Our catalogue customers, mostly school workshops and college drone clubs, keep asking for a racing quad that they can fly, crash and mend themselves. I'd like us to make one: a five-inch FPV quadcopter, 225 mm across the motor diagonal, with folding propellers, so that blades swing away when they clip a gate and tuck in for the bag. Count on 500 a year.

It runs on a four-cell 14.8 V pack of 180 g with an XT60 plug. Each rotor should give 13 N at full throttle, in bursts of about three seconds. It also carries a 130 g action camera, body 44.9 mm high and 24.6 mm deep, which should look level when the craft flies 25 degrees nose-down. The pilot's own camera is the usual 19 mm cube with M2 screws in its sides, and has to tilt from level to 40 degrees up. Without battery and action camera, keep it under 420 g. With blades spread and antenna on, it must fit the 350 mm square floor of the classroom test cage. Clubs swap parts, so stay with the common fits: boards on 30.5 x 30.5 mm with M3, motors on four M3 holes on a 16 mm circle, M5 propeller shafts, an SMA antenna.

Things will break. A snapped arm has to be changed at the field with pocket tools and no soldering iron, and a bent motor shaft shouldn't mean buying a whole motor. Pupils should be able to set up the electronics and radio from a laptop's USB with the motors dead. Parts and labour need to land under 160 euros, without battery and action camera; clubs buy on price, so I'd sooner give up some stiffness than miss that.

The designer's answer:

**What full throttle and a crash ask for**

Take-off mass is 370 + 180 + 130 = 680 g. Four rotors at 13 N give 52 N, nearly eight times the weight. The action camera then pulls on its mount with about 10 N and the battery with 14 N. Each arm carries 13 N at its tip. The hardest load is inside the propeller, where the blades pull on their hinges. I size those for 29,000 rpm, which a rotor can reach when fast flight unloads it. A full pack's 16.8 V allows up to 16.8 x 2400 = 40,320 rpm without load, so the top speed in flight still has to be worked out or capped.

**Decisions**

1. **Motors further apart across than along.** The shafts stand 135 mm apart fore and aft and 180 mm across; hypot(135, 180) = 225. A square layout would put them 159 mm apart each way. The 129.5 mm propellers would then sweep to within 15 mm of the centre line, at a height between the two body plates, and hit the front standoffs, whose outer faces lie at 17.9 mm. The wide layout clears them by over 7 mm. The price is a gap of only 5.5 mm between front and rear propeller tips.

2. **Four loose arms, one outline.** A one-piece cross is simpler, but one crash scraps it. Instead, each arm lies on the lower plate under a clamp plate, held by two M3 screws from below. The arm is symmetrical, so one spare fits every corner. To change it, take out the four motor screws, cut the cable tie, remove the arm's two screws, slacken those of its partner and slide it out. The motor stays on its leads.

3. **Phenolic laminate for the frame.** The price aim decides this. Carbon laminate is much stiffer and much dearer. Aluminium sheet of the same sizes would add about 72 g (55 cm³ x 1.3 g/cm³) and break the mass limit.
   - The arm is 11 x 5 mm and free for 78 mm. With a modulus of 7 GPa it bends 13 x 78³ / (3 x 7000 x 115) = 2.6 mm at full thrust.
   - At the outer screw hole, the stress is 13 x 83 / (7.8 x 5² / 6) = 33 MPa.
   - Phenolic laminate breaks near 100 MPa in bending, so steady thrust uses a third of that; the hole's notch, fatigue and crash loads have yet to be worked out. The arm is springy. Carbon would bend about 0.4 mm, and a club that races hard can have it routed to the same outlines.

4. **A 28 mm cage.** Two 2 mm plates stand 28 mm apart and protect boards and wiring. The height also lets the pilot's camera turn 45 degrees up before its lens meets the top plate. Two side plates stand in slots and clamp the camera with its own M2 screws.

5. **Action camera forward, battery behind.** The camera sits in a soft TPU cradle tilted 25 degrees. It lies about 46 mm ahead of the middle, so a pack centred 33 mm behind it balances it (130 x 46 ≈ 180 x 33). Two strap slots let the pack be shifted.

6. **Blades on moulded posts held at both ends.** Separate steel pins would add twelve pieces and their fastenings.
   - A 0.92 g blade with its centre of mass 29 mm out pulls 0.00092 x 3037² x 0.029 ≈ 245 N at 29,000 rpm.
   - A 3.8 mm polycarbonate post held only at its foot would see about 245 x 1.5 / 5.2 = 71 MPa just above its root fillet. Polycarbonate yields near 62 MPa.
   - The upper hub half therefore grips the post tips and takes half the pull. The stress left in the posts isn't shown yet and needs its own sum. The nut clamps both halves on a central boss, which leaves the blades free to fold.

7. **A motor that comes apart.** A complete bought motor would work, but a bent shaft could scrap it. I buy wound stators, magnets and 684 bearings, and make base, bell, flux ring and shaft.
   - The rotor is held by one M2.5 screw and a 6 mm washer, reached through 7 mm holes in guard and arm. The shaft slides in its bearings, so the rotor then pulls off and is replaced as a unit.
   - Making 13 N of thrust with this disc takes at least 264 W. At an efficiency of 0.73 and 25,100 rpm that is 0.138 N m. The motor gives 0.004 x 35 = 0.14 N m at 35 A, and 0.20 for a moment.
   - At that speed the motor's own voltage is 25,100 / 2400 = 10.5 V, which leaves 4.3 V for losses in pack, leads and windings.

8. **Two stacked boards, and USB on its own rail.** The four-channel speed controller lies lowest, close to the motor leads, with the XT60 soldered upright on its edge. The flight controller sits above it on nylon spacers. The battery's converter and USB each feed, through their own diode, one rail for receiver, processor, gyro, video overlay and card; a laptop powers that rail and nothing else. The video transmitter stays at 25 mW until arming, because it needs the propellers' wash for cooling. The ASA board over it keeps its shape to 95 °C.

9. **Wires tied down, with slack where the camera tilts.** Motor leads run along the arm tops under a tie, then between standoff and stack. The pilot camera's lead sags enough for its whole tilt. The receiver's aerial lies in a groove under a tail fin, clear of the antenna jack.

**How each family is made at 500 a year**

- Plates and arms: routed from sheet, with no tooling. The camera slots have relieved corners, because a cutter leaves round ones.
- Standoffs: turned 6061, tapped at both ends, anodised.
- Motor base and bell: turned and milled 7075. Flux ring: turned mild steel. Shaft: 420 stainless, turned, hardened and ground.
- Blades and hubs: moulded polycarbonate. Twelve blades a craft, plus spares, pay for the tools. The blade stays 1.05 mm thick to its tip, because our moulder fills nothing thinner.
- Cradle: moulded TPU, with its wedge cored out from below.
- Arm guards and tail mount: printed PETG, which saves two moulds. It is stiff, so a hard hit may crack it.
- Insulating board: printed ASA. Circuit boards: etched and reflowed FR4.

**Order of assembly**

1. Put the stack screws and nuts in the lower plate; lay on the arms; fit the clamp plates with their press nuts; screw up from below.
2. Add spacers and standoffs.
3. Build and balance the rotors, assemble the motors, and screw them on through guards and arms.
4. Fit the speed controller, solder the motor leads, then the capacitor in its silicone bed. Add the flight controller and its link lead.
5. Fit buzzer, transmitter, insulating board and receiver.
6. Stand the camera in its slots; slide the tail mount over the rear standoffs; tie the leads.
7. Close with the top plate; add cradle and antenna.
8. Set the 60 A limit, check each motor's direction, then fit the propellers. Pack the current-limiting adapter with the craft.

**Check against the brief**

- 225 mm diagonal, five-inch folding propellers: met in size and folding. Blades safe at 29,000 rpm: missed, as their roots come near yield.
- 350 mm square: met, 310 mm wide and 287 mm long from front propeller sweep to antenna cap.
- Under 420 g: met on the estimate of 370 g; to be weighed.
- 13 N a rotor: to be tested. Torque at 35 A has almost no margin, so if thrust falls short, the blade or the winding must change.
- Three-second bursts: to be tested. With all four channels at 35 A the XT60, rated at 60 A, carries 140 A, so much longer bursts are out. The plug's maker must confirm 140 A for three seconds. The flight controller reads the pack's current from the speed controller's shunt and must be set to hold it to 60 A after three seconds (not in the model yet), which is still more than twice what hovering takes.
- Pilot's camera from level to 40 degrees: met, 45 degrees up. At 40 degrees the top plate hides the top of a wide-angle picture, so its front edge has to be notched over the lens.
- Action camera at 25 degrees: angle met; the 24.5 x 44.6 mm bay stretches to grip the body; its hold in a crash is to be tested.
- Common board, motor, shaft, plug and antenna fits: met, with M3 on 30.5 x 30.5 mm, four M3 holes on a 16 mm circle, M5, XT60 and SMA.
- Arm change without soldering: met. Rotor change without a new motor: met.
- USB set-up with dead motors: to be tested.
- 160 euros: not costed. Phenolic sheet, one arm outline and printed guards serve it, but parts, labour and moulds must be priced before release.

A trade-off that I accept: the arms flex. Two hazards stay open. Peak stress at the blade roots is estimated at about yield at 29,000 rpm. A blade that breaks off can cost an eye, so before release the roots must be thickened until they stay well below yield, and proved by an overspeed run in a closed box. The heavier blade's pull on its post has to be worked out again. So has the hub: a folding root swings in between its plates, which stand only 4 mm apart, and a wider gap makes the posts longer and bends them more. The model doesn't have the thicker roots yet. There is no fuse or switch; unplugging the XT60 is the only way to isolate the battery. A short left by a pupil's repair could start a fire, so a current-limiting XT60 adapter has to come with each craft for the first power-up after a repair; it adds a few euros, and the parts list still lacks it.

design.py (build123d, millimetres) builds the pieces and their assembly, and ends with product, the parts list, where each made piece names the folder of its shop programs. Its other words: bodies: what moves as one, the first standing still; joins: how the copies of a body hold; joints: a tree, each at 0 in the pose drawn; after: joints that move first; holds_by: the pair that keeps a setting, or hand, or load; cables: drawn only; order: each copy with the way it comes from, and how far; show: about six seconds of the product at work; in_place: wound, tied or threaded where it sits; carries: the load of its use; yearly: how many are made in a year; spec: the ratings, loads, sizes and flows of such a product; turn: leaves its place by turning; drives: what moves each axis; tools: tool points with their payload; balances: it walks, flies, swims or balances. Part 1 of 2:

FILE: design.py
"""Five-inch FPV quadcopter, 225 mm, with folding propellers. The nose points to -x."""

from math import atan2, cos, degrees, hypot, pi, radians, sin, tan

from build123d import *


# Layout
MOTOR_X, MOTOR_Y = 67.5, 90
CORNERS = [(1, 1), (-1, 1), (1, -1), (-1, -1)]  # motors 1 to 4: rear right, front right, rear left, front left
SIDES = (-1, 1)
FRONT_X, MIDDLE_X, REAR_X = -73.7, 31.7, 88.6  # the pairs of standoffs
POST_Y, REAR_Y = 15, 11.7
STACK_PITCH, VTX_X = 30.5, 63.4  # the standard 30.5 x 30.5 board pattern
M3_CLEAR, M3_HEAD, CLINCH_HOLE, CLINCH_HIGH = 3.2, 1.65, 4.2, 1.5
PLATE, ARM_THICK, CAGE = 2, 5, 28
LOWER_Z = M3_HEAD
DECK_Z = LOWER_Z + PLATE
ARM_TOP = DECK_Z + ARM_THICK
CLAMP_TOP = ARM_TOP + PLATE
ROOF_Z = DECK_Z + CAGE
TOP_Z = ROOF_Z + PLATE

TOP_EDGE = [(-81, 0, 40), (-77.5, 19, 3), (-68, 19, 4), (-64, 16.3, 4), (-41, 16.3, 4), (-37, 19, 4), (-28, 19, 5), (-23, 16.5, 5), (22, 16.5, 5),
            (27, 19.3, 5), (41, 19.3, 8), (52, 14.5, 4), (85, 16.7, 4), (100.5, 10.5, 1.8), (79, 0, 2.2)]
LOWER_EDGE = [(-80, 0, 40), (-77.5, 19.5, 3), (-67.5, 19.5, 4), (-61.5, 15.3, 4), (-43, 15.3, 4), (-37, 20.5, 4), (-10.5, 19.7, 3), (-5.5, 14.7, 3),
              (5.5, 14.7, 3), (10.5, 19.7, 3), (37, 20.7, 4), (48, 19.7, 5), (55, 15.2, 4), (71, 15.2, 4), (78, 19.5, 4), (93, 13.6, 3), (92, 0, 0)]
STRAP_SLOT_X, STRAP_SLOT_Y, STRAP_SLOT = 3, 12, (44, 2.5)
FRONT_VENT = [(32.5, 2.8, 0.8), (49.5, 2.8, 0.8), (49.5, 9.8, 0.8)]
REAR_VENT = [(53.7, 2.8, 0.8), (75, 2.8, 0.8), (53.7, 7.5, 0.8)]
TOP_HOLE_X, SMA_HOLE = 74, 6.5
DECK_SLOTS = [(45.5, 0, 14), (42, 7.5, 7), (42, -7.5, 7)]  # x, y and length, fore and aft alike
DECK_SLOT_WIDTH = 2.4
CLAMP_EDGE = [(27.5, 0, 2), (23.3, 4.6, 1.5), (23.3, 9, 4), (28, 19.3, 3.5), (36.7, 19.3, 3.5), (36.7, 0, 0)]  # notched clear of the capacitor's legs

# Arms: x runs outward along the arm, from the motor's axis
ARM_ANGLE = degrees(atan2(MOTOR_Y - POST_Y, MOTOR_X - MIDDLE_X))
ARM_REACH = hypot(MOTOR_Y - POST_Y, MOTOR_X - MIDDLE_X)
ARM_WIDTH, ARM_CHAMFER, ROOT_PITCH, ROOT_GAP = 11, 0.4, 10.5, 0.1
ARM_ROOT = (MOTOR_Y - ROOT_GAP / 2) / sin(radians(ARM_ANGLE))  # the roots butt on the centre line
ARM_EDGE = [(23.2, 0, 2), (7, 12.1, 3), (-0.5, 9.2, 2.6), (-7.5, 12.2, 3.2), (-17, ARM_WIDTH / 2, 14),
            (ARM_WIDTH / 2 / tan(radians(ARM_ANGLE)) - ARM_ROOT, ARM_WIDTH / 2, 1), (-ARM_ROOT, 0, 1)]
MOTOR_PCD, SHAFT_RELIEF = 16, 7  # the standard 16 x 16 motor face: four M3 holes, 16 between opposite ones
PAD_SLOT_X, PAD_SLOT = 13, (5.5, 2.8)
GUARD_FLOOR, GUARD_HIGH, GUARD_PLAY, GUARD_WALL_END = 2, 6, 0.2, -2.5
GUARD_EDGE = [(26.2, 0, 3.7), (7.2, 14, 4.7), (-0.5, 11.2, 1.5), (-7.3, 12.4, 4), (-16, 6.2, 3), (-16, 0, 0)]

# Flight camera and its side plates: x and height above the deck
CAMERA_X, CAMERA_Z, CAMERA_SIZE, CAMERA_TILT = -67.6, DECK_Z + CAGE / 2, 19, 25
CAMERA_BACK, CAMERA_FRONT, CAMERA_BOARD, LENS_D = 5.6, 3, 2, 14
CAMERA_DIP, CAMERA_RISE = 44, 45  # where the camera meets the plates
CHEEK_Y = CAMERA_SIZE / 2 + PLATE / 2
TAB_X, TAB_LONG, TAB_HIGH, TAB_RELIEF = -68, 8, 1.8, 1.7
TAB_END_PLAY, TAB_SIDE_PLAY = 0.1, 0.25  # the tabs go in by hand, also if their sheet is 0.2 over size
CHEEK_HIGH = CAGE + 0.04  # the top plate pinches the side plates
CHEEK_EDGE = [(-76, 0, 0.5), (-58, 0, 0.5), (-58, 3, 2), (-64.2, 7.3, 3.5), (-56, 14, 4.5), (-65.3, 21.5, 3.5), (-60.5, 25.5, 1.5), (-60.5, CHEEK_HIGH, 0.5),
              (-77.5, CHEEK_HIGH, 2), (-82, 21, 10), (-80.5, 11, 8), (-76, 7, 4)]
CHEEK_SLOT = (6, 2.2)  # between centres, and width

# Standoffs
POST_D, POST_THREAD, POST_BORE = 5, 7.5, 10
COLLAR_D, COLLAR_LONG, WAIST_D = 5.8, 6.5, 5.2
MIDDLE_POST = ROOF_Z - CLAMP_TOP - CLINCH_HIGH

# Motor, 2306: heights from the arm's top
BELL_D, STATOR_D, STATOR_HIGH, TEETH, POLES, AIR_GAP = 28, 23, 6, 12, 14, 0.25
BEARING_BORE, BEARING_D, BEARING_WIDE, INNER_RING_D = 4, 9, 4, 5.6  # 684ZZ
JOURNAL_D, POCKET_D = BEARING_BORE - 0.005, BEARING_D - 0.01  # g5, so that the bell pulls off by hand, and N7
JOURNAL_FILLET = 0.15  # as large as the bearing's corner lets it be
FOOT_HIGH, FOOT_WIDE, BASE_HUB_D, BASE_FILLET = 3, 5.4, 14, 2.2
STATOR_Z, STATOR_SEAT_D, STATOR_STEP_D, BASE_HIGH, BASE_BORE, LOWER_BEARING_Z = 5.5, 11, 12.6, 12, 8, 2.2
BOND, EDGE_BREAK = 0.05, 0.2
RING_Z, RING_HIGH, RING_BORE, RING_PRESS = 4, 9.6, 26.3, 0.04
RIM_Z = RING_Z + RING_HIGH
SPIGOT_Z, BELL_BORE, BELL_ROOF_Z, RIM_TOP, RIM_CHAMFER = 12, 24.4, 13.4, 14.4, 0.4
MAGNET_HIGH, MAGNET_ARC, COMB_HIGH, COMB_PLAY = 7, 20, 1.5, 0.3  # a comb on the spigot spaces the magnets and pilots the ring; play in degrees
MAGNET_Z, COMB_Z = SPIGOT_Z - MAGNET_HIGH, SPIGOT_Z - COMB_HIGH
SPOKES, SPOKE_WIDE, SPOKE_TOP, WINDOW_IN, WINDOW_OUT, WINDOW_CORNER = 7, 1.7, 16.1, 5.8, 12.1, 0.9
SPOKE_END = (12.7, 15.6)  # radius and height at which a spoke bevels down to the rim
SEAT_D, SEAT_Z = 10, 16.8
SERRATIONS, SERRATION_DEEP = 18, 0.2  # they bite into the propeller's hub
SHAFT_D, SHAFT_PRESS, SHAFT_PLAY, END_PLAY = 5, 0.02, 0.05, 0.1  # the standard M5 propeller shaft
SHAFT_COLLAR_D, SHAFT_COLLAR_Z, SHAFT_STEP_D, THREAD_Z, SHAFT_TOP = 7, 12.5, 5.4, 23, 30
SHAFT_END = LOWER_BEARING_Z - END_PLAY
SHAFT_BORE, SHAFT_MOUTH, SHAFT_CHAMFER = 2.05, 2.6, 0.3
TOP_BORE, END_BORE = 11, 7  # it stays solid where it is pressed and bent
END_SCREW_D, END_THREAD, SHIM = 2.5, 5.5, 0.5
SLEEVE_FROM, SLEEVE_TO, SLEEVE_WIDE, SLEEVE_HIGH = -12, -25, 7, 2.8

# Folding propeller, 129.5 across
PROP_D, PROP_PITCH, HUB_D, HUB_HIGH, HUB_PLATE, HUB_BORE, HUB_BOSS_D, HUB_WAIST, WAIST_FILLET = 129.5, 120.7, 28, 7, 1.5, 5.1, 9.6, 5.4, 1.5
HINGE_R, HINGE_D, HINGE_PLAY, EYE_PLAY, POST_GRIP = 9.6, 3.8, 0.15, 0.15, 0.04  # a blade pulls 245 N at 29,000 rpm, so its post bears in both hub plates
EYE_D, EYE_HIGH = HUB_D - 2 * HINGE_R, HUB_HIGH - 2 * HUB_PLATE - EYE_PLAY
POST_SLOT = 0.2  # between the centres of the upper hub's slots, which run inward from HINGE_R: two mouldings differ by up to 0.07 there
POST_FILLET = 0.8  # at a post's root, and in the mouth of the eye that sits over it
POST_CORE_D, POST_LEAD, RIB_WIDE, DRAFT, HUB_FILLET = 1.3, 0.15, 1.1, 0.5, 0.3
NUT_FLANGE_D, NUT_HIGH, INSERT_D, INSERT_HIGH = 10.5, 6.2, 6.5, 1.3
CAMBER, ROOT_BLEND = 0.03, 0.75
BLADE_WALL, TAIL_BEVEL = 1.05, 0.7  # the shop moulds no thinner polycarbonate, so the blade keeps this thickness out to its tip and back to a bevel
AEROFOIL = [(0, 0), (0.3, 0.6), (0.6, 1), (0.85, 0.8), (1, 0.4)]  # share of the way from bevel to nose, and of the swell there
# Blade sections: distance from the hinge, y of leading and trailing edge, height of the chord's middle, share of the pitch, thickness, and that of the trailing edge
BLADE = [(2.7, 2.6, -2.6, -0.1, 0, 3.3, 2), (5, 3.0, -3.1, -0.1, 0.2, 2.6, 1.2), (7.5, 4.1, -3.7, 0.1, 0.35, 2, 0.7), (10, 4.9, -4.4, 0.5, 0.5, 1.6, 0.5),
         (13, 5.4, -5.8, 0.6, 0.62, 1.35, 0.5), (16, 5.5, -7.1, 0.5, 0.72, 1.2, 0.5), (20, 5.4, -7.3, 0.4, 0.84, 1.1, 0.5)]
BLADE += [(*row, BLADE_WALL, 0.5) for row in ((26, 5.1, -6.6, 0.2, 0.97), (33, 4.5, -5.7, 0, 1), (40, 3.7, -4.9, -0.2, 1), (46, 3.0, -4.1, -0.3, 1), (50.5, 2.3, -3.3, -0.4, 1),
                                              (53.5, 1.5, -2.5, -0.45, 1), (PROP_D / 2 - HINGE_R, 0.4, -1.4, -0.45, 1))]
BLADE_Z = ARM_TOP + SEAT_Z + HUB_HIGH / 2
HANDS = [-1, 1, 1, -1]  # 1 turns anticlockwise from above
HUB_ANGLES = [8, 13, 57, 32]
BELL_ANGLES = [1, 43, 26, 2]
BLADE_SWING = [(20, 9, 0), (-3, 1, 1), (-45, -20, -22), (24, 20, 18)]  # how far each blade stands off radial
FOLD_LEAD, FOLD_LAG = 110, 110

# Cradle: depth runs forward and height up from its heel
CRADLE_BAY, LOOP_WINDOW, BAY_CORNER = (24.5, 44.6), (30.5, 32), 2  # the band grips a GoPro Hero 5 to 7 (24.6 x 44.9), and the loop stretches over its lens
CRADLE_X, CRADLE_SPAN = (FRONT_X - MIDDLE_X) / 2, -MIDDLE_X - FRONT_X
CRADLE_TILT, CRADLE_HEEL, CRADLE_WIDE, CRADLE_HIGH, CRADLE_WALL = 25, (9.2, 0, 3.8), 28.6, 50, 2
CRADLE_DEEP = CRADLE_BAY[0] + 2 * CRADLE_WALL
CRADLE_ROOF = (CRADLE_HIGH - CRADLE_BAY[1]) / 2
CRADLE_BASE, CRADLE_ROUND, CRADLE_SEAT, CRADLE_SPOT, FOOT_SLOT = 3.2, 0.9, 2.4, 6, (5, 3.3)
CRADLE_EDGE = [(-17.5, 0, 0), (-17.5, 6, 4), (-25.3, 12, 3), (-25.3, 19, 4), (-18, 19, 4), (-12.5, 14.3, 3), (12.5, 14.3, 3), (18, 19, 4),
               (25.3, 19, 4), (25.3, 12, 3), (20.5, 7, 4), (20.5, 0, 0)]
WEDGE_FOOT, WEDGE_TOP, WEDGE_BLEND = -8.3, (-9.5, 13.5), 3
WEDGE_POCKETS, WEDGE_POCKET, WEDGE_RIB = 3, (6.8, 11.6), 2  # it is cored out from below
LOOP_Y, LOOP_SIZE, LOOP_FRONT, LENS_Y = -16.25, (37.5, 39), 33, -15.5
LOOP_CORNERS, LOOP_ROUND = (11, 9, 13, 9), 1.2  # the upper inboard corner runs out into the roof
LIP_Y, LIP_DEEP = -25, 3
BUTTON_NOTCH_Y, BUTTON_NOTCH, SCREEN_NOTCH, BACK_PANEL = 7.5, (13.5, 16), 23, (20, 36, 0.4)

# Tail mount: x from the rear standoffs, z from the deck
TAIL_SLEEVE_D, TAIL_BORE, TAIL_HIGH, TAIL_WEB, TAIL_WEB_HIGH = 8, 5.3, CAGE - 0.1, (0.3, 3.8), 26
FIN_PLAN = [(0.3, 0, 0), (0.3, 15.5, 0), (3, 15.2, 3), (7.5, 13, 5), (35, 17.8, 1), (36.8, 16.4, 0.6), (34.5, 14.9, 1), (6, 8.6, 6), (3.6, 0, 8)]
FIN_SIDE = [(0, 0, 0), (35.3, 0, 0), (36.7, 1.3, 0), (31.5, 9.7, 12), (0, 11, 0)]
FIN_HOLE, FIN_EYE = (19.7, 5.3, 3.6, 2.8), [(26.6, 3.4, 1), (33, 3.4, 0.9), (26.6, 7.4, 1.2)]  # x, z and half axes; corners
FIN_ROUND, WEB_ROUND = 0.6, 1.2
AERIAL_D, AERIAL_GROOVE = 1.13, (1.2, 1.4)
AERIAL_WAY = [(-0.5, 5.5), (3, 6.5), (8, 11), (33, 16)]
ANTENNA_AT, ANTENNA_RISE, JACK_WALL, JACK_BOSS_D = (4.4, 0, 17.2), 20, 3.5, 11.5
SMA_D, SMA_PITCH, SMA_FLATS, JACK_OUT = 6.35, 25.4 / 36, 8, 7.5  # the standard SMA thread, 1/4-36
DOME_AT, DOME_D, DOME_LONG = 49.5, 17, 12.8

# Electronics
NUT_M3, THIN_NUT_M3, SPACER, TALL_SPACER, M3_FLATS = 2.4, 1.5, 5, 6, 5.5
BOARD, BOARD_SIZE, ESC_SIZE = 1.6, 36, 38.5
ESC_Z = DECK_Z + NUT_M3 + SPACER
FC_Z = ESC_Z + BOARD + SPACER + THIN_NUT_M3
ESC_WING, ESC_TAB, ESC_EAR = (42.6, 23.6), (16, 27.9), (24.5, 7.6)  # motor pads, battery tab, and the capacitor's ear
PHASE_X, PHASE_Y = 19.6, (10, 6.3, 2.6)
XT60_Y, XT60_SIZE, XT60_PITCH, XT60_HOLE = -24.1, (15.6, 8.2, 16), 7.2, 4.5  # the standard XT60
CAP_D, CAP_LONG, CAP_PITCH, CAP_LEG_D = 10, 12, 5, 0.6
CAP_LEGS_X, CAP_LEG_HOLE, CAP_X, CAP_Z = 23.2, 0.9, 25.2, 17.3  # it lies on the rear clamp plate
CAP_HOLES = [(CAP_LEGS_X, s * CAP_PITCH / 2) for s in SIDES]
CAP_PAD_X, CAP_PAD = 33.5, (5.5, 8, 4.5)  # the bed of adhesive that holds it there
SOCKET_Y, SOCKET_DEEP, SOCKET_HIGH = 17.5, 4.25, 2.9  # the standard JST SH, 1.0 pitch
LINK_X, SPARE_X, PLUG_GRIP = 4.5, 8, 0.04
USB_X = -5.5
WIRE_HOLE = 0.8
# Holes for soldered wires on the flight controller, and on the speed controller
CAMERA_PADS = [(-16.4, y) for y in (-10.2, -8.4, -6.6)]
RECEIVER_PADS = [(16.4, y) for y in (-10.2, -8.4, -6.6)]
VTX_PADS = [(16.4, y) for y in (4.8, 6.6, 8.4, 10.2)]  # control, supply and ground
BUZZER_PADS = [(-16.4, y) for y in (8.4, 10.2)]
TAP_PADS = [(x, -16.4) for x in (-10.2, -8.4)]
ESC_TAP_PADS = [(x, -17.6) for x in (-10.4, -8.6)]
VTX_THICK, VTX_Z = 1, DECK_Z + TALL_SPACER + SPACER
SHIELD_Z = VTX_Z + VTX_THICK
SHIELD_THICK, SHIELD_RISE, SHIELD_FOOT_D, SHIELD_TOP, SHIELD_LEG = 1.6, 4.4, 7, (12, 19), 5.5
RECEIVER_AT, RECEIVER_SIZE = (VTX_X + 2.5, -4, SHIELD_Z + SHIELD_RISE + SHIELD_THICK), (22, 13, 4.5)
RECEIVER_SKIN, RECEIVER_BOARD, RECEIVER_BOARD_Z = 0.25, (19, 1), 1.4
BUZZER_AT, BUZZER_D, BUZZER_HIGH = (VTX_X - 3, 8.5, DECK_Z), 12, 6.5
LEAD_D, LEAD_PITCH, WIRE_D, LINK_D = 1.8, 1.9, 1, 0.6  # 20, 28 and 32 AWG
WIRE_BEND = 3.4
TIE_X, TIE_WIDE, TIE_THICK, TIE_HEAD = -67, 2.5, 1, 4.5

ON_FLOOR = (Align.CENTER, Align.CENTER, Align.MIN)
HANGING = (Align.CENTER, Align.CENTER, Align.MAX)
STACK_HOLES = [(sx * STACK_PITCH / 2, sy * STACK_PITCH / 2) for sx, sy in CORNERS]
VTX_HOLES = [(VTX_X + x, y) for x, y in STACK_HOLES]
MOTOR_HOLES = [(sx * MOTOR_PCD / 2 * cos(pi / 4), sy * MOTOR_PCD / 2 * sin(pi / 4)) for sx, sy in CORNERS]
FRONT_POSTS = [(FRONT_X, s * POST_Y) for s in SIDES]
MIDDLE_POSTS = [(sx * MIDDLE_X, sy * POST_Y) for sx, sy in CORNERS]
REAR_POSTS = [(REAR_X, s * REAR_Y) for s in SIDES]
ROOT_HOLES = [(sx * (MIDDLE_X - ROOT_PITCH * cos(radians(ARM_ANGLE))), sy * (POST_Y - ROOT_PITCH * sin(radians(ARM_ANGLE)))) for sx, sy in CORNERS]
FC_WIRE_PADS = CAMERA_PADS + RECEIVER_PADS + VTX_PADS + BUZZER_PADS + TAP_PADS


def outline(corners):
    """A polygon whose corners (x, y, radius) are rounded."""
    with BuildSketch() as sketch:
        Polygon(*[corner[:2] for corner in corners], align=None)
        for x, y, radius in corners:
            if radius:
                fillet(sketch.vertices().sort_by_distance((x, y, 0))[0], radius)
    return sketch.sketch


def both_sides(half):
    """A half outline and its mirror image about the x axis."""
    return [c for c in half if c[1] or c[2]] + [(x, -y, r) for x, y, r in reversed(half) if y]


def profile(points):
    """The half section (radius, z) of a turned piece."""
    with BuildSketch(Plane.XZ) as sketch:
        Polygon(*points, align=None)
    return sketch.sketch


def hexagon(flats, z=0):
    with BuildSketch(Plane.XY.offset(z)) as sketch:
        RegularPolygon(flats / 2, 6, major_radius=False)
    return sketch.sketch


# Frame

def tab_slot():
    """Takes a camera plate's tab; its corners are relieved sideways, so that both ends stay flat."""
    long, wide = TAB_LONG + TAB_END_PLAY, PLATE + TAB_SIDE_PLAY
    with BuildSketch() as slot:
        Rectangle(long, wide)
        with GridLocations(long - TAB_RELIEF, wide, 2, 2):
            Circle(TAB_RELIEF / 2)
    return slot.sketch


def make_lower_plate():
    with BuildPart() as plate:
        with BuildSketch():
            add(outline(both_sides(LOWER_EDGE)))
            with Locations(*FRONT_POSTS, *MIDDLE_POSTS, *REAR_POSTS, *ROOT_HOLES, *STACK_HOLES, *VTX_HOLES):
                Circle(M3_CLEAR / 2, mode=Mode.SUBTRACT)
            for x, y, length in DECK_SLOTS:
                with Locations((x, y), (-x, y)):
                    SlotOverall(length, DECK_SLOT_WIDTH, mode=Mode.SUBTRACT)
            with Locations(*[(TAB_X, s * CHEEK_Y) for s in SIDES]):
                add(tab_slot(), mode=Mode.SUBTRACT)
        extrude(amount=PLATE)
    return plate.part


def make_top_plate():
    with BuildPart() as plate:
        with BuildSketch():
            add(outline(both_sides(TOP_EDGE)))
            with Locations(*FRONT_POSTS, *MIDDLE_POSTS, *REAR_POSTS):
                Circle(M3_CLEAR / 2, mode=Mode.SUBTRACT)
            with Locations((TOP_HOLE_X, 0)):
                Circle(SMA_HOLE / 2, mode=Mode.SUBTRACT)
            for s in SIDES:
                with Locations((STRAP_SLOT_X, s * STRAP_SLOT_Y)):
                    SlotOverall(*STRAP_SLOT, mode=Mode.SUBTRACT)
                with Locations((TAB_X, s * CHEEK_Y)):
                    add(tab_slot(), mode=Mode.SUBTRACT)
                for vent in (FRONT_VENT, REAR_VENT):
                    add(outline([(x, s * y, r) for x, y, r in vent]), mode=Mode.SUBTRACT)
        extrude(amount=PLATE)
    return plate.part


def make_clamp_plate():
    with BuildPart() as plate:
        with BuildSketch():
            add(outline(both_sides(CLAMP_EDGE)))
            with Locations(*[(x, y) for x, y in MIDDLE_POSTS + ROOT_HOLES if x > 0]):
                Circle(CLINCH_HOLE / 2, mode=Mode.SUBTRACT)
        extrude(amount=PLATE)
    return plate.part


def make_arm():
    with BuildPart() as arm:
        extrude(outline(both_sides(ARM_EDGE)), ARM_THICK)
        chamfer(arm.edges().group_by(Axis.Z)[-1], ARM_CHAMFER)
        with BuildSketch():
            Circle(SHAFT_RELIEF / 2)
            with Locations(*MOTOR_HOLES, (-ARM_REACH, 0), (-ARM_REACH - ROOT_PITCH, 0)):
                Circle(M3_CLEAR / 2)
            with Locations((PAD_SLOT_X, 0)):
                SlotOverall(*PAD_SLOT, rotation=90)
        extrude(amount=ARM_THICK, mode=Mode.SUBTRACT)
    return arm.part


def make_camera_plate():
    with BuildPart() as plate:
        with BuildSketch():
            add(outline(CHEEK_EDGE))
            with Locations((TAB_X, CHEEK_HIGH / 2)):
                RectangleRounded(TAB_LONG, CHEEK_HIGH + 2 * TAB_HIGH, 0.4)
                with GridLocations(TAB_LONG + TAB_RELIEF, CHEEK_HIGH, 2, 2):
                    Circle(TAB_RELIEF / 2, mode=Mode.SUBTRACT)
            with Locations((CAMERA_X + CHEEK_SLOT[0] / 2, CAMERA_Z - DECK_Z)):
                SlotCenterToCenter(*CHEEK_SLOT, mode=Mode.SUBTRACT)
        extrude(amount=PLATE)
    return plate.part


def standoff(length, end_d, waist_d):
    """Tapped M3 from both ends."""
    end, waist, e = end_d / 2, waist_d / 2, EDGE_BREAK
    necked = [(end, COLLAR_LONG), (waist, COLLAR_LONG + 1), (waist, length - COLLAR_LONG - 1), (end, length - COLLAR_LONG)] if waist < end else []
    with BuildPart() as post:
        revolve(profile([(0, 0), (end - e, 0), (end, e), *necked, (end, length - e), (end - e, length), (0, length)]), Axis.Z)
        for face in (Plane.XY.offset(length), Plane(origin=(0, 0, 0), z_dir=(0, 0, -1))):
            with Locations(face):
                Hole(2.5 / 2, POST_BORE)
                Hole(3 / 2, POST_THREAD)
    return post.part


def make_front_standoff():
    return standoff(CAGE, COLLAR_D, WAIST_D)


def make_middle_standoff():
    return standoff(MIDDLE_POST, POST_D, POST_D)


def make_rear_standoff():
    return standoff(CAGE, POST_D, POST_D)


# Guards, cradle and mounts

def make_arm_guard():
    with BuildPart() as guard:
        extrude(outline(both_sides(GUARD_EDGE)), GUARD_HIGH)
        chamfer(guard.edges().group_by(Axis.Z)[0], 0.5)
        with BuildSketch(Plane.XY.offset(GUARD_FLOOR)):
            add(outline(both_sides(ARM_EDGE)))
            offset(amount=GUARD_PLAY)
            with Locations((GUARD_WALL_END, 0)):
                Rectangle(BELL_D, 2 * BELL_D, align=(Align.MAX, Align.CENTER))
        extrude(amount=GUARD_HIGH, mode=Mode.SUBTRACT)
        with Locations(*MOTOR_HOLES):
            Hole(M3_CLEAR / 2 + 0.1)
        Hole(SHAFT_RELIEF / 2)
    return guard.part


def cradle_planes():
    """The cradle's side, back and top, tilted about its heel."""
    c, s = cos(radians(CRADLE_TILT)), sin(radians(CRADLE_TILT))
    forward, up, heel = Vector(-c, 0, s), Vector(s, 0, c), Vector(CRADLE_HEEL)
    return Plane(heel, forward, (0, 1, 0)), Plane(heel, (0, -1, 0), forward), Plane(heel + up * CRADLE_HIGH, (0, 1, 0), up)


def loop_outline(y, top, size, rounding):
    """The outside or the window of the lens loop, drawn on the cradle's back."""
    wide, high = size
    corners = [(wide / 2 - y, top - high), (wide / 2 - y, top), (-wide / 2 - y, top), (-wide / 2 - y, top - high)]
    return outline([(*corner, radius * rounding) for corner, radius in zip(corners, LOOP_CORNERS)])


def cradle_wedge():
    """What carries the band, from the side; it blends into the base fore and aft."""
    heel_x, _, heel_z = CRADLE_HEEL
    on_back = lambda z: (heel_x + (z - heel_z) * tan(radians(CRADLE_TILT)), z)
    fore, aft = WEDGE_FOOT - 2 * WEDGE_BLEND, heel_x + 2 * WEDGE_BLEND
    return outline([(fore, 0, 0), (aft, 0, 0), (aft, CRADLE_BASE, 0), (*on_back(CRADLE_BASE), WEDGE_BLEND), (*on_back(WEDGE_TOP[1]), 0), (*WEDGE_TOP, 0),
                    (WEDGE_FOOT, CRADLE_BASE, WEDGE_BLEND), (fore, CRADLE_BASE, 0)])


def foot_slots():
    """They run inward from the four screws."""
    long, wide = FOOT_SLOT
    with BuildSketch() as slots:
        for sx, sy in CORNERS:
            with Locations(Location((sx * CRADLE_SPAN / 2, sy * POST_Y, 0), (0, 0, degrees(atan2(-sy, -sx))))):
                SlotCenterPoint((long / 2, 0), (0, 0), wide)
    return slots.sketch


def make_cradle():
    side, back, top = cradle_planes()
    inner_front = CRADLE_DEEP - CRADLE_WALL
    with BuildPart() as cradle:
        extrude(outline(both_sides(CRADLE_EDGE)), CRADLE_BASE)
        fillet(cradle.edges().group_by(Axis.Z)[-1], CRADLE_ROUND)
        with BuildSketch(Plane.XZ):
            add(cradle_wedge())
        extrude(amount=CRADLE_WIDE / 2, both=True)
        # The band round the camera
        with BuildSketch(side):
            RectangleRounded(CRADLE_DEEP, CRADLE_HIGH, CRADLE_WALL + 0.5, align=Align.MIN)
        extrude(amount=CRADLE_WIDE / 2, both=True)
        with BuildSketch(side):
            with Locations((CRADLE_DEEP / 2, CRADLE_HIGH / 2)):
                RectangleRounded(*CRADLE_BAY, BAY_CORNER)
        extrude(amount=CRADLE_WIDE, both=True, mode=Mode.SUBTRACT)
        with BuildSketch(top.offset(-CRADLE_HIGH)):
            with Locations((0, CRADLE_WALL + WEDGE_POCKET[1] / 2)), GridLocations(WEDGE_POCKET[0] + WEDGE_RIB, 0, WEDGE_POCKETS, 1):
                RectangleRounded(*WEDGE_POCKET, 1)
        extrude(amount=-WEDGE_TOP[1], taper=-DRAFT, mode=Mode.SUBTRACT)
        # The loop round its lens, and the lip that ties it to the roof
        with BuildSketch(back.offset(inner_front)):
            add(loop_outline(LOOP_Y, CRADLE_HIGH, LOOP_SIZE, 1))
        extrude(amount=LOOP_FRONT - inner_front)
        fillet(cradle.faces().sort_by(Axis(back.origin, back.z_dir))[-1].edges(), LOOP_ROUND)
        with BuildSketch(top):
            add(outline([(LIP_Y - 1, inner_front + 1, 0), (LIP_Y + 1, inner_front - LIP_DEEP, 2), (-CRADLE_WIDE / 2, inner_front - LIP_DEEP, 2),
                         (-CRADLE_WIDE / 2, CRADLE_DEEP / 2, 0), (0, CRADLE_DEEP / 2, 0), (0, inner_front + 1, 0)]))
        extrude(amount=-CRADLE_ROOF)
        with BuildSketch(back.offset(inner_front - 1)):
            add(loop_outline(LENS_Y, CRADLE_HIGH - CRADLE_ROOF - 0.4, LOOP_WINDOW, 0.5))
            with Locations((-CRADLE_WIDE / 2, CRADLE_HIGH / 2)):
                RectangleRounded(CRADLE_WIDE - 2 * BUTTON_NOTCH_Y + 2, SCREEN_NOTCH, 3)
        extrude(amount=CRADLE_DEEP, mode=Mode.SUBTRACT)
        # The notch for its shutter button, and the sunk panel behind its screen
        with BuildSketch(top.offset(1)):
            with Locations((0, CRADLE_DEEP / 2)):
                add(outline(both_sides([(BUTTON_NOTCH_Y, BUTTON_NOTCH[0] / 2, 3.5), (CRADLE_WIDE / 2 + 1, BUTTON_NOTCH[1] / 2, 0)])))
        extrude(amount=-CRADLE_ROOF - 2, mode=Mode.SUBTRACT)
        with BuildSketch(back):
            with Locations((0, CRADLE_HIGH / 2 - 2)):
                RectangleRounded(*BACK_PANEL[:2], 1.5)
        extrude(amount=BACK_PANEL[2], mode=Mode.SUBTRACT)
        with Locations((0, 0, CRADLE_SEAT)), GridLocations(CRADLE_SPAN, 2 * POST_Y, 2, 2):
            Cylinder(CRADLE_SPOT / 2, CRADLE_BASE, align=ON_FLOOR, mode=Mode.SUBTRACT)
        extrude(foot_slots(), CRADLE_BASE + 1, mode=Mode.SUBTRACT)
    return cradle.part


def antenna_plane():
    """The jack's seat on the tail mount, with z along the antenna."""
    return Plane(ANTENNA_AT, (0, 1, 0), (cos(radians(ANTENNA_RISE)), 0, sin(radians(ANTENNA_RISE))))


def make_tail_mount():
    seat = antenna_plane()
    with BuildPart() as tail:
        extrude(outline(both_sides(FIN_PLAN)), TAIL_HIGH)
        with BuildSketch(Plane.XZ):
            add(outline(FIN_SIDE))
        extrude(amount=2 * REAR_Y, both=True, mode=Mode.INTERSECT)
        fillet([edge for edge in tail.edges() if edge.bounding_box().min.Z > 3 and abs(edge.tangent_at().Y) < 0.999], FIN_ROUND)
        with BuildSketch(Plane.XZ):
            with Locations(FIN_HOLE[:2]):
                Ellipse(*FIN_HOLE[2:])
            add(outline(FIN_EYE))
        extrude(amount=2 * REAR_Y, both=True, mode=Mode.SUBTRACT)
        with BuildSketch(Plane.XZ):
            add(outline([(TAIL_WEB[0], 0, 0), (TAIL_WEB[1], 0, 0), (TAIL_WEB[1], TAIL_WEB_HIGH, WEB_ROUND), (TAIL_WEB[0], TAIL_WEB_HIGH, WEB_ROUND)]))
        extrude(amount=REAR_Y, both=True)
        with BuildSketch():
            with BuildLine():
                FilletPolyline(*AERIAL_WAY, radius=4)
            trace(line_width=AERIAL_GROOVE[0])
        extrude(amount=AERIAL_GROOVE[1], mode=Mode.SUBTRACT)
        with GridLocations(0, 2 * REAR_Y, 1, 2):
            Cylinder(TAIL_SLEEVE_D / 2, TAIL_HIGH, align=ON_FLOOR)
            Hole(TAIL_BORE / 2)
        # A boss with both faces square to the antenna
        with Locations(seat):
            Cylinder(JACK_BOSS_D / 2 + 0.8, JACK_WALL, align=HANGING)
            Cylinder(JACK_BOSS_D / 2, JACK_WALL, align=ON_FLOOR, mode=Mode.SUBTRACT)
            Hole(SMA_HOLE / 2 + 0.05, 2 * JACK_WALL)
        with Locations(seat.offset(-JACK_WALL)):
            Cylinder(JACK_BOSS_D / 2, JACK_WALL, align=HANGING, mode=Mode.SUBTRACT)
    return tail.part


def make_insulating_board():
    foot, knee, far = (hypot(STACK_PITCH, STACK_PITCH) - SHIELD_FOOT_D) / 2 - 0.2, hypot(*SHIELD_TOP) / 2 + 0.2, STACK_PITCH
    with BuildPart() as board:
        with BuildSketch():
            Rectangle(*SHIELD_TOP)
            for turn in (45, -45):
                Rectangle(hypot(STACK_PITCH, STACK_PITCH), SHIELD_LEG, rotation=turn)
            with Locations(*STACK_HOLES):
                Circle(SHIELD_FOOT_D / 2)
                Circle(M3_CLEAR / 2 + 0.1, mode=Mode.SUBTRACT)
        extrude(amount=SHIELD_RISE + SHIELD_THICK)
        arch = [(knee, SHIELD_RISE + SHIELD_THICK), (foot, SHIELD_THICK), (far, SHIELD_THICK), (far, 0), (foot - 0.6, 0), (knee - 0.6, SHIELD_RISE)]
        revolve(profile([(0, SHIELD_RISE + SHIELD_THICK), *arch, (0, SHIELD_RISE)]), Axis.Z, mode=Mode.INTERSECT)
    return board.part


# Motor

def base_cross():
    """The four feet of the motor base, from above."""
    with BuildSketch() as cross:
        Circle(BASE_HUB_D / 2)
        for turn in (45, -45):
            SlotCenterToCenter(MOTOR_PCD, FOOT_WIDE, rotation=turn)
        fillet([v for v in cross.vertices() if abs(hypot(v.X, v.Y) - BASE_HUB_D / 2) < 0.01], BASE_FILLET)
    return cross.sketch


def make_motor_base():
    seat, step, pocket, bore, e = (STATOR_SEAT_D - BOND) / 2, STATOR_STEP_D / 2, POCKET_D / 2, BASE_BORE / 2, EDGE_BREAK
    lower, upper = LOWER_BEARING_Z + BEARING_WIDE, BASE_HIGH - BEARING_WIDE
    with BuildPart() as base:
        extrude(base_cross(), FOOT_HIGH)
        revolve(profile([(0, 0), (step, 0), (step, STATOR_Z), (seat, STATOR_Z), (seat, BASE_HIGH - e), (seat - e, BASE_HIGH), (0, BASE_HIGH)]), Axis.Z)
        revolve(profile([(0, 0), (pocket + e, 0), (pocket, e), (pocket, lower), (bore, lower), (bore, upper), (pocket, upper), (pocket, BASE_HIGH - e),
                         (pocket + e, BASE_HIGH), (0, BASE_HIGH)]), Axis.Z, mode=Mode.SUBTRACT)
        with Locations(*MOTOR_HOLES):
            Hole(3 / 2)
    return base.part


def between_spokes():
    """The wedge between two spokes, centred on the x axis."""
    apex, half = SPOKE_WIDE / 2 / sin(pi / SPOKES), BELL_D * tan(pi / SPOKES)
    with BuildSketch() as wedge:
        Polygon((apex, 0), (apex + BELL_D, -half), (apex + BELL_D, half), align=None)
    return wedge.sketch


def bell_window():
    with BuildSketch() as window:
        Circle(WINDOW_OUT)
        Circle(WINDOW_IN, mode=Mode.SUBTRACT)
        add(between_spokes(), mode=Mode.INTERSECT)
        fillet(window.vertices().filter_by(lambda v: abs(v.Y) > 0.1), WINDOW_CORNER)
    return window.sketch


def make_bell():
    rim, spigot, comb, bore, e = BELL_D / 2, (RING_BORE + RING_PRESS) / 2, (RING_BORE - BOND) / 2, SHAFT_D / 2, EDGE_BREAK
    pocket = rim * tan(radians(MAGNET_ARC + COMB_PLAY) / 2)
    with BuildPart() as bell:
        revolve(profile([(bore + e, BELL_ROOF_Z), (BELL_BORE / 2, BELL_ROOF_Z), (BELL_BORE / 2, COMB_Z), (comb - e, COMB_Z), (comb, COMB_Z + e), (comb, SPIGOT_Z),
                         (spigot, SPIGOT_Z + e), (spigot, RIM_Z), (rim, RIM_Z), (rim, RIM_TOP - RIM_CHAMFER), (rim - RIM_CHAMFER, RIM_TOP), SPOKE_END,
                         (SEAT_D / 2, SPOKE_TOP), (SEAT_D / 2, SEAT_Z), (bore, SEAT_Z), (bore, BELL_ROOF_Z + e)]), Axis.Z)
        with BuildSketch():
            with PolarLocations(0, SPOKES):
                add(bell_window())
        extrude(amount=SEAT_Z, mode=Mode.SUBTRACT)
        # The rim lies lower than the spokes
        with BuildSketch(Plane.XY.offset(RIM_TOP)):
            with PolarLocations(0, SPOKES):
                add(between_spokes())
            Circle((WINDOW_IN + WINDOW_OUT) / 2, mode=Mode.SUBTRACT)
        extrude(amount=SEAT_Z - RIM_TOP, mode=Mode.SUBTRACT)
        # A pocket for each magnet
        with BuildSketch(Plane.XY.offset(COMB_Z)):
            with PolarLocations(0, POLES):
                Polygon((rim / 2, -pocket / 2), (rim, -pocket), (rim, pocket), (rim / 2, pocket / 2), align=None)
        extrude(amount=COMB_HIGH, mode=Mode.SUBTRACT)
        with Locations((0, 0, SEAT_Z)), PolarLocations((SEAT_D + SHAFT_D) / 4, SERRATIONS):
            Box(SEAT_D - SHAFT_D - 1.5, SERRATION_DEEP * 2**0.5, SERRATION_DEEP * 2**0.5, rotation=(45, 0, 0), mode=Mode.SUBTRACT)
    return bell.part


def make_flux_ring():
    with BuildPart() as ring:
        Cylinder(BELL_D / 2, RING_HIGH, align=ON_FLOOR)
        Hole(RING_BORE / 2)
        chamfer(ring.edges().filter_by(GeomType.CIRCLE), EDGE_BREAK / 2)
    return ring.part


def make_shaft():
    journal, step, collar, e = JOURNAL_D / 2, SHAFT_STEP_D / 2, SHAFT_COLLAR_D / 2, EDGE_BREAK
    press, seat, thread = (SHAFT_D + SHAFT_PRESS) / 2, (SHAFT_D - SHAFT_PLAY) / 2, SHAFT_D / 2
    with BuildPart() as shaft:
        revolve(profile([(0, SHAFT_END), (journal - e, SHAFT_END), (journal, SHAFT_END + e), (journal, BASE_HIGH), (step, BASE_HIGH), (step, SHAFT_COLLAR_Z),
                         (collar, SHAFT_COLLAR_Z), (collar, BELL_ROOF_Z), (press, BELL_ROOF_Z), (press, SEAT_Z - e), (seat, SEAT_Z), (seat, THREAD_Z),
                         (thread, THREAD_Z), (thread, SHAFT_TOP - SHAFT_CHAMFER), (thread - SHAFT_CHAMFER, SHAFT_TOP), (0, SHAFT_TOP)]), Axis.Z)
        fillet(shaft.edges().filter_by(GeomType.CIRCLE).filter_by_position(Axis.Z, BASE_HIGH, BASE_HIGH).sort_by(SortBy.RADIUS)[0], JOURNAL_FILLET)
        with Locations((0, 0, SHAFT_TOP)):
            CounterSinkHole(SHAFT_BORE / 2, SHAFT_MOUTH / 2, TOP_BORE, counter_sink_angle=90)
        with Locations((0, 0, SHAFT_END)):
            Cylinder(SHAFT_BORE / 2, END_BORE, align=ON_FLOOR, mode=Mode.SUBTRACT)
            Cylinder(END_SCREW_D / 2, END_THREAD, align=ON_FLOOR, mode=Mode.SUBTRACT)
    return shaft.part


def make_magnet():
    inner, outer = STATOR_D / 2 + AIR_GAP, (RING_BORE - BOND) / 2
    with BuildPart() as magnet:
        revolve(profile([(inner, 0), (outer, 0), (outer, MAGNET_HIGH), (inner, MAGNET_HIGH)]), Axis.Z, MAGNET_ARC)
    return magnet.part


def make_stator_core():
    yoke, shoe, tooth, slot = 7, STATOR_D / 2 - 0.8, 1.8, 1.4
    with BuildPart() as core:
        with BuildSketch():
            Circle(STATOR_D / 2)
            with PolarLocations(shoe, TEETH, 180 / TEETH):
                Rectangle(4, slot, mode=Mode.SUBTRACT)
            Circle(shoe, mode=Mode.SUBTRACT)
            with PolarLocations((yoke + shoe) / 2, TEETH):
                Rectangle(shoe - yoke + 0.6, tooth)
            Circle(yoke)
            Circle(STATOR_SEAT_D / 2, mode=Mode.SUBTRACT)
        extrude(amount=STATOR_HIGH)
    return core.part


def make_winding():
    """Twelve coils, the ring that links them, and the tails that run into the sleeve."""
    start, layer, tooth, middle = 7.1, 0.8, 1.8, STATOR_Z + STATOR_HIGH / 2
    with BuildPart() as coil:
        for k, (wide, high) in enumerate(((3.5, 8.4), (3.9, 9), (4.3, 9), (4.3, 8.4))):
            with BuildSketch(Plane.YZ.offset(start + k * layer)):
                with Locations((0, middle)):
                    RectangleRounded(wide, high, 1.5)
                    Rectangle(tooth, STATOR_HIGH, mode=Mode.SUBTRACT)
            extrude(amount=layer)
    with BuildPart() as winding:
        with PolarLocations(0, TEETH):
            add(coil.part)
        revolve(profile([(6.7, 3.8), (7.6, 3.8), (7.6, 4.8), (6.7, 4.8)]), Axis.Z)
        extrude(profile([(SLEEVE_FROM, 0.9), (-7.4, 0.9), (-7.4, 4.4), (-8.5, 4.4), (-8.5, 2), (SLEEVE_FROM, 2)]), 1.4, both=True)
    return winding.part


def make_lead_sleeve():
    with BuildPart() as sleeve:
        with BuildSketch(Plane.YZ.offset(SLEEVE_TO)):
            RectangleRounded(SLEEVE_WIDE, SLEEVE_HIGH, 1.2, align=(Align.CENTER, Align.MIN))
        extrude(amount=SLEEVE_FROM - SLEEVE_TO)
    return sleeve.part


def make_inner_ring():
    with BuildPart() as ring:
        Cylinder(INNER_RING_D / 2, BEARING_WIDE, align=ON_FLOOR)
        Hole(BEARING_BORE / 2)
        chamfer(ring.edges().filter_by(GeomType.CIRCLE).group_by(SortBy.RADIUS)[0], JOURNAL_FILLET)
    return ring.part


def make_outer_ring():
    shield, race, outer = INNER_RING_D / 2 + 0.05, BEARING_D / 2 - 0.8, BEARING_D / 2
    with BuildPart() as ring:
        revolve(profile([(race, 0), (outer, 0), (outer, BEARING_WIDE), (race, BEARING_WIDE), (race, BEARING_WIDE - 0.3), (shield, BEARING_WIDE - 0.3),
                         (shield, 0.3), (race, 0.3)]), Axis.Z)
    return ring.part


# Propeller

def hub_plan():
    with BuildSketch() as plan:
        with PolarLocations(0, 3):
            with Locations((HINGE_R, 0)):
                Circle(EYE_D / 2)
        with BuildSketch(mode=Mode.PRIVATE) as lobe:
            Circle(HUB_WAIST)
            lean = (HUB_WAIST - EYE_D / 2) / HINGE_R
            near, far = (HUB_WAIST * lean, HUB_WAIST * (1 - lean**2) ** 0.5), (HINGE_R + EYE_D / 2 * lean, EYE_D / 2 * (1 - lean**2) ** 0.5)
            Polygon((near[0], -near[1]), (far[0], -far[1]), far, near, align=None)
        with PolarLocations(0, 3):
            add(lobe.sketch)
        fillet([v for v in plan.vertices() if hypot(v.X, v.Y) < HINGE_R], WAIST_FILLET)
        Circle(HUB_BORE / 2, mode=Mode.SUBTRACT)
    return plan.sketch


def post_d(z):
    """A hinge post's diameter, z above its root."""
    return HINGE_D - 2 * z * tan(radians(DRAFT))


def make_lower_hub():
    high, post = HUB_HIGH - 2 * HUB_PLATE, HUB_HIGH - HUB_PLATE
    lean = high * tan(radians(DRAFT))
    with BuildPart() as hub:
        extrude(hub_plan(), HUB_PLATE)
        with Locations((0, 0, HUB_PLATE)):
            Cone(HUB_BOSS_D / 2, HUB_BOSS_D / 2 - lean, high, align=ON_FLOOR)
            with PolarLocations(HINGE_R, 3):
                Cone(HINGE_D / 2, post_d(post) / 2, post, align=ON_FLOOR)
        chamfer(hub.edges().group_by(Axis.Z)[-1], POST_LEAD)
        with BuildSketch(Plane.XY.offset(HUB_PLATE)):
            with PolarLocations(HUB_WAIST, 3, 60):
                Rectangle(HUB_WAIST - HUB_BORE / 2 - 1, RIB_WIDE + 2 * lean, align=(Align.MAX, Align.CENTER))
        extrude(amount=high, taper=DRAFT)
        *post_roots, boss_root = hub.faces().filter_by(Plane.XY).sort_by(SortBy.AREA)[-2].inner_wires().sort_by(SortBy.LENGTH)
        fillet(boss_root.edges(), HUB_FILLET)
        fillet([root.edge() for root in post_roots], POST_FILLET)
        with Locations((0, 0, HUB_PLATE)):
            Cone(HUB_BORE / 2, HUB_BORE / 2 + lean, high, align=ON_FLOOR, mode=Mode.SUBTRACT)
        with PolarLocations(HINGE_R, 3):
            Cone((POST_CORE_D + HINGE_D - post_d(post)) / 2, POST_CORE_D / 2, post, align=ON_FLOOR, mode=Mode.SUBTRACT)
    return hub.part


def make_upper_hub():
    """Three short radial slots taper as the posts do, and grip them by their flanks. Each slot's outer end lies against its post, and shares the blade's pull."""
    with BuildPart() as hub:
        extrude(hub_plan(), HUB_PLATE)
        with BuildSketch():
            with PolarLocations(HINGE_R - POST_SLOT / 2, 3):
                SlotCenterToCenter(POST_SLOT, post_d(HUB_HIGH - 2 * HUB_PLATE) - POST_GRIP)
        extrude(amount=HUB_PLATE, taper=DRAFT, mode=Mode.SUBTRACT)
    return hub.part


def camber_point(row, along):
    """The point of a section's mean line, from 0 at its trailing to 1 at its leading edge."""
    x, lead, trail, middle, share = row[:5]
    wide, slope = lead - trail, share * PROP_PITCH / (2 * pi * (HINGE_R + x))
    return Vector(x, trail + wide * along, middle + slope * wide * (along - 0.5) + 4 * CAMBER * wide * along * (1 - along))

def blade_section(row):
    """An aerofoil with a round nose, bevelled to its trailing edge."""
    (thick, land), tail, nose = row[5:], camber_point(row, 0), camber_point(row, 1)
    chord = (nose - tail).length
    least, across = max(BLADE_WALL, land), Vector(0, 0, chord / (nose.Y - tail.Y) / 2)
    first, last = min(TAIL_BEVEL / chord, 0.3), 1 - (least + (thick - least) * AEROFOIL[-1][1]) / 2 / chord
    upper, lower = ([camber_point(row, first + (last - first) * along) + across * side * (least + (thick - least) * swell) for along, swell in AEROFOIL] for side in (1, -1))
    with BuildLine() as edge:
        Spline(*upper)
        ThreePointArc(upper[-1], nose, lower[-1])
        Spline(*lower[::-1])
        Polyline(lower[0], tail - across * land, tail + across * land, upper[0])
    return Face(edge.wire())


def make_ccw_blade():
    sections = [blade_section(row) for row in BLADE]
    with BuildPart() as blade:
        loft(sections)
        Cylinder(EYE_D / 2, HUB_HIGH)
        fillet(blade.faces().filter_by(GeomType.CYLINDER)[0].edges().filter_by(GeomType.BSPLINE), ROOT_BLEND)
        with BuildSketch(Plane.XY.offset(EYE_HIGH / 2), -Plane.XY.offset(-EYE_HIGH / 2)):  # the blend runs out in the eye's two faces
            Circle(EYE_D / 2 + ROOT_BLEND)
        extrude(amount=HUB_HIGH, mode=Mode.SUBTRACT)
        with Locations((0, 0, -EYE_HIGH / 2)):
            Cone((HINGE_D + HINGE_PLAY) / 2, (post_d(EYE_HIGH) + HINGE_PLAY) / 2, EYE_HIGH, align=ON_FLOOR, mode=Mode.SUBTRACT)
        fillet(blade.edges().filter_by(GeomType.CIRCLE).group_by(Axis.Z)[0].sort_by(SortBy.RADIUS)[0], POST_FILLET)
    return blade.part


def make_cw_blade():
    other = make_ccw_blade()
    with BuildPart() as blade:
        add(other)
        mirror(about=Plane.XZ, mode=Mode.REPLACE)
    return blade.part


def make_propeller_nut():
    with BuildPart() as nut:
        extrude(hexagon(8), 4.6)
        revolve(profile([(0, 0), (5, 0), (5, 4), (4, 4.6), (0, 4.6)]), Axis.Z, mode=Mode.INTERSECT)
        revolve(profile([(0, 0), (NUT_FLANGE_D / 2, 0), (NUT_FLANGE_D / 2, 0.7), (3.8, 1.4), (3.8, NUT_HIGH - 0.5), (3.5, NUT_HIGH), (0, NUT_HIGH)]), Axis.Z)
        with Locations((0, 0, NUT_HIGH)):
            CounterBoreHole(SHAFT_D / 2, INSERT_D / 2, INSERT_HIGH)
    return nut.part


def make_nut_insert():
    with BuildPart() as insert:
        Cylinder(INSERT_D / 2, INSERT_HIGH - 0.1, align=ON_FLOOR)
        Hole(SHAFT_D / 2)
    return insert.part


# Electronics

def make_speed_controller():
    with BuildPart() as board:
        with BuildSketch() as plan:
            RectangleRounded(ESC_SIZE, ESC_SIZE, (ESC_SIZE - STACK_PITCH) / 2 - 0.3)
            Rectangle(*ESC_WING)
            Rectangle(*ESC_TAB, align=(Align.CENTER, Align.MAX))
            Rectangle(*ESC_EAR, align=(Align.MIN, Align.CENTER))
            fillet([v for v in plan.vertices() if min(abs(v.X), abs(v.Y)) < ESC_WING[1] / 2 + 0.1], 0.9)
            with Locations(*STACK_HOLES):
                Circle(M3_CLEAR / 2, mode=Mode.SUBTRACT)
            with Locations(*[(s * XT60_PITCH / 2, XT60_Y) for s in SIDES]):
                Circle(XT60_HOLE / 2, mode=Mode.SUBTRACT)
            with Locations(*CAP_HOLES):
                Circle(CAP_LEG_HOLE / 2, mode=Mode.SUBTRACT)
            with Locations(*ESC_TAP_PADS):
                Circle(WIRE_HOLE / 2, mode=Mode.SUBTRACT)
        extrude(amount=BOARD)
    return board.part


def make_flight_controller():
    with BuildPart() as board:
        with BuildSketch():
            RectangleRounded(BOARD_SIZE, BOARD_SIZE, (BOARD_SIZE - STACK_PITCH) / 2)
            with Locations(*STACK_HOLES):
                Circle(M3_CLEAR / 2, mode=Mode.SUBTRACT)
            with Locations(*FC_WIRE_PADS):
                Circle(WIRE_HOLE / 2, mode=Mode.SUBTRACT)
        extrude(amount=BOARD)
    return board.part


def make_xt60_housing():
    long, wide, high = XT60_SIZE
    with BuildPart() as housing:
        plan = outline(both_sides([(-long / 2, wide / 2, 0.6), (long / 2 - 2.8, wide / 2, 0.6), (long / 2, wide / 2 - 2.6, 0.6)]))
        extrude(plan, high)
        with BuildSketch(Plane.XY.offset(high)):
            add(plan)
            offset(amount=-0.55)
        extrude(amount=-8, mode=Mode.SUBTRACT)
        with GridLocations(XT60_PITCH, 0, 2, 1):
            Hole(4.3 / 2)
        with Locations(*[(-1.2, s * wide / 2, 3.6) for s in SIDES]):
            Box(9.6, 0.8, 5, mode=Mode.SUBTRACT)
    return housing.part


def make_xt60_pin():
    top = XT60_SIZE[2] - 1
    with BuildPart() as pin:
        revolve(profile([(1.6, -3), (2.15, -3), (2.15, 8), (1.75, 8), (1.75, top - 0.7), (1.2, top), (0.8, top), (0.8, 9), (0, 9), (0, 0), (1.6, 0)]), Axis.Z)
        with Locations((0, 0, top)), PolarLocations(0, 2, angular_range=180):
            Box(4, 0.4, 5, align=HANGING, mode=Mode.SUBTRACT)
    return pin.part


def make_capacitor():
    """Lies along x, with its legs bent down into the speed controller."""
    with BuildPart() as can:
        with Locations(Plane.YZ):
            Cylinder(CAP_D / 2, CAP_LONG, align=ON_FLOOR)
        fillet(can.edges().filter_by(GeomType.CIRCLE), 0.6)
        for x, y in CAP_HOLES:
            with BuildLine() as leg:
                FilletPolyline((0.5, y, 0), (x - CAP_X, y, 0), (x - CAP_X, y, ESC_Z - 0.3 - CAP_Z), radius=1)
            with BuildSketch(Plane.YZ.offset(0.5)):
                with Locations((y, 0)):
                    Circle(CAP_LEG_D / 2)
            sweep(path=leg.wire())
    return can.part


def make_capacitor_pad():
    with BuildPart() as pad:
        Box(*CAP_PAD, align=ON_FLOOR)
        fillet(pad.edges().filter_by(Axis.Z), 1.5)
        with Locations((0, 0, CAP_Z - CLAMP_TOP)):
            Cylinder(CAP_D / 2, CAP_LONG, rotation=(0, 90, 0), mode=Mode.SUBTRACT)
    return pad.part


def socket(ways):
    """A side-entry JST SH socket, its mouth at y = 0 and facing +y."""
    with BuildPart() as shell:
        Box(ways + 2, SOCKET_DEEP, SOCKET_HIGH, align=(Align.CENTER, Align.MAX, Align.MIN))
        with Locations((0, 0, 0.5)):
            Box(ways + 0.6, 3, 1.9, align=(Align.CENTER, Align.MAX, Align.MIN), mode=Mode.SUBTRACT)
            Box(ways + 1.4, 3, 0.7, align=(Align.CENTER, Align.MAX, Align.MIN), mode=Mode.SUBTRACT)
    return shell.part


def plug(ways):
    """Its keyed plug, as it sits in the socket."""
    with BuildPart() as shell:
        with Locations((0, 0, 0.5)):
            Box(ways + 0.6 + PLUG_GRIP, 3, 1.9, align=(Align.CENTER, Align.MAX, Align.MIN))
            Box(ways + 1.4, 3, 0.7, align=(Align.CENTER, Align.MAX, Align.MIN))
        with Locations((0, 0, 0.2)):
            Box(ways + 2, 1.3, SOCKET_HIGH - 0.4, align=(Align.CENTER, Align.MIN, Align.MIN))
    return shell.part


def make_link_socket():
    return socket(8)


def make_link_plug():
    return plug(8)


def make_small_socket():
    return socket(4)


def make_small_plug():
    return plug(4)


def make_video_transmitter():
    with BuildPart() as unit:
        with BuildSketch():
            RectangleRounded(BOARD_SIZE, BOARD_SIZE, (BOARD_SIZE - STACK_PITCH) / 2)
            with GridLocations(0, BOARD_SIZE + 2, 1, 2):
                RectangleRounded(24.5, 8, 3.5, mode=Mode.SUBTRACT)
            with Locations(*STACK_HOLES):
                Circle(M3_CLEAR / 2, mode=Mode.SUBTRACT)
        extrude(amount=VTX_THICK)
        Box(22, 18, 2.5, align=HANGING)  # the radio's screening can
        with Locations((0, 0, VTX_THICK)):
            with Locations((0, -8.8)):
                Box(6, 6, 2.6, align=ON_FLOOR)  # the regulator's coil
            with Locations((0, -13.3)), GridLocations(2, 0, 7, 1):
                Box(1, 1.6, 0.8, align=ON_FLOOR)
            with Locations((0, 7.5)):
                Box(5, 5, 1, align=ON_FLOOR)
            with Locations((-15.5, 0)):
                Box(5, 3.6, 3.8, align=ON_FLOOR)  # the MMCX socket with its plug
    return unit.part


def make_receiver():
    (long, thick), wide = RECEIVER_BOARD, RECEIVER_SIZE[1] - 2 * RECEIVER_SKIN
    with BuildPart() as unit:
        with Locations((0, 0, RECEIVER_BOARD_Z)):
            Box(long, wide, thick, align=ON_FLOOR)
            Box(5, 5, RECEIVER_BOARD_Z - RECEIVER_SKIN, align=HANGING)  # the processor
        with Locations((0, 0, RECEIVER_BOARD_Z + thick)):
            with Locations((-2.5, 0.5)):
                Box(4, 4, 0.9, align=ON_FLOOR)  # the radio chip
            with Locations((0, -4.6)):
                Box(2.5, 2, 0.7, align=ON_FLOOR)  # its crystal
            with Locations((4.5, -3)):
                Box(4, 3, 1, align=ON_FLOOR)  # the bind button
                Cylinder(0.9, 1.6, align=ON_FLOOR)
            with Locations((long / 2 - 1.5, 3.5)):
                Cylinder(1.1, 1.5, align=ON_FLOOR)  # the aerial's plug
    return unit.part


def make_receiver_sleeve():
    long, wide, high = RECEIVER_SIZE
    with BuildPart() as sleeve:
        with BuildSketch(Plane.YZ):
            with Locations((0, high / 2)):
                RectangleRounded(wide, high, 1.4)
                RectangleRounded(wide - 2 * RECEIVER_SKIN, high - 2 * RECEIVER_SKIN, 1.4 - RECEIVER_SKIN, mode=Mode.SUBTRACT)
        extrude(amount=long / 2, both=True)
    return sleeve.part


def make_buzzer():
    with BuildPart() as unit:
        Cylinder(BUZZER_D / 2, BUZZER_HIGH, align=ON_FLOOR)
        chamfer(unit.edges().group_by(Axis.Z)[-1], 0.4)
        with Locations((0, 0, BUZZER_HIGH)):
            Hole(1, 1.5)
    return unit.part


def make_camera():
    """The housing looks along -x; its two M2 holes lie on the y axis."""
    with BuildPart() as housing:
        with BuildSketch(Plane.YZ.offset(-CAMERA_FRONT)):
            RectangleRounded(CAMERA_SIZE, CAMERA_SIZE, 2)
        extrude(amount=CAMERA_FRONT + CAMERA_BACK)
        with Locations(Plane.YZ.offset(-CAMERA_FRONT)):
            Cylinder(LENS_D / 2 + 0.5, 2, align=HANGING)
        with Locations(*[Plane((0, s * CAMERA_SIZE / 2, 0), z_dir=(0, s, 0)) for s in SIDES]):
            Hole(1, 4)
    return housing.part


def make_camera_lens():
    nose, root = CAMERA_BACK - CAMERA_SIZE, -CAMERA_FRONT - 2
    with BuildPart() as lens:
        with BuildSketch():
            Polygon((root, 0), (root, 6), (root - 3, 6), (root - 3, LENS_D / 2), (nose + 0.6, LENS_D / 2), (nose, LENS_D / 2 - 0.6), (nose, 5.5), (nose + 0.8, 5.5),
                    (nose + 0.8, 0), align=None)
        revolve(axis=Axis.X)
    return lens.part


def make_camera_board():
    with BuildPart() as board:
        with BuildSketch(Plane.YZ.offset(CAMERA_BACK)):
            RectangleRounded(CAMERA_SIZE - 1.5, CAMERA_SIZE - 1.5, 1.5)
        extrude(amount=CAMERA_BOARD)
    return board.part


def make_camera_filter():
    with BuildPart() as glass:
        with Locations(Plane.YZ.offset(CAMERA_BACK - CAMERA_SIZE + 0.2)):
            Cylinder(5.5, 0.6, align=ON_FLOOR)
    return glass.part


def make_antenna_jack():
    with BuildPart() as jack:
        extrude(hexagon(SMA_FLATS, -JACK_WALL), -2)
        with Locations((0, 0, -JACK_WALL)):
            Cylinder(SMA_D / 2, JACK_WALL + JACK_OUT, align=ON_FLOOR)
            Cylinder(1.7, 5.5, align=HANGING)
    return jack.part


def make_jack_nut():
    with BuildPart() as nut:
        Cylinder(5, 0.6, align=ON_FLOOR)
        extrude(hexagon(SMA_FLATS), 2.4)
        Hole(SMA_D / 2)
    return nut.part


def make_antenna_plug():
    with BuildPart() as nut:
        extrude(hexagon(SMA_FLATS, 5), 5)
        revolve(profile([(0, 5), (4, 5), (5, 5.6), (5, 9.4), (4, 10), (0, 10)]), Axis.Z, mode=Mode.INTERSECT)
        with Locations((0, 0, 3)):
            Cylinder(3.9, 3, align=ON_FLOOR)
            Cylinder(SMA_D / 2, JACK_OUT - 3, align=ON_FLOOR, mode=Mode.SUBTRACT)
    return nut.part


def make_antenna_stem():
    with BuildPart() as stem:
        revolve(profile([(0, 10), (2.9, 10), (2.9, 18.5), (2.5, 19.3), (2.7, 20.5), (2.4, 21.7), (2.5, 24), (2, 24.6), (2, DOME_AT - 3), (0, DOME_AT - 3)]), Axis.Z)
    return stem.part


def make_antenna_cap():
    with BuildPart() as cap:
        with Locations((0, 0, DOME_AT)):
            Cylinder(DOME_D / 2, DOME_LONG, align=ON_FLOOR)
            fillet(cap.edges().group_by(Axis.Z)[0], 1.6)
            fillet(cap.edges().group_by(Axis.Z)[-1], 0.5)
            Cylinder(2.9, 3, align=HANGING)
    return cap.part
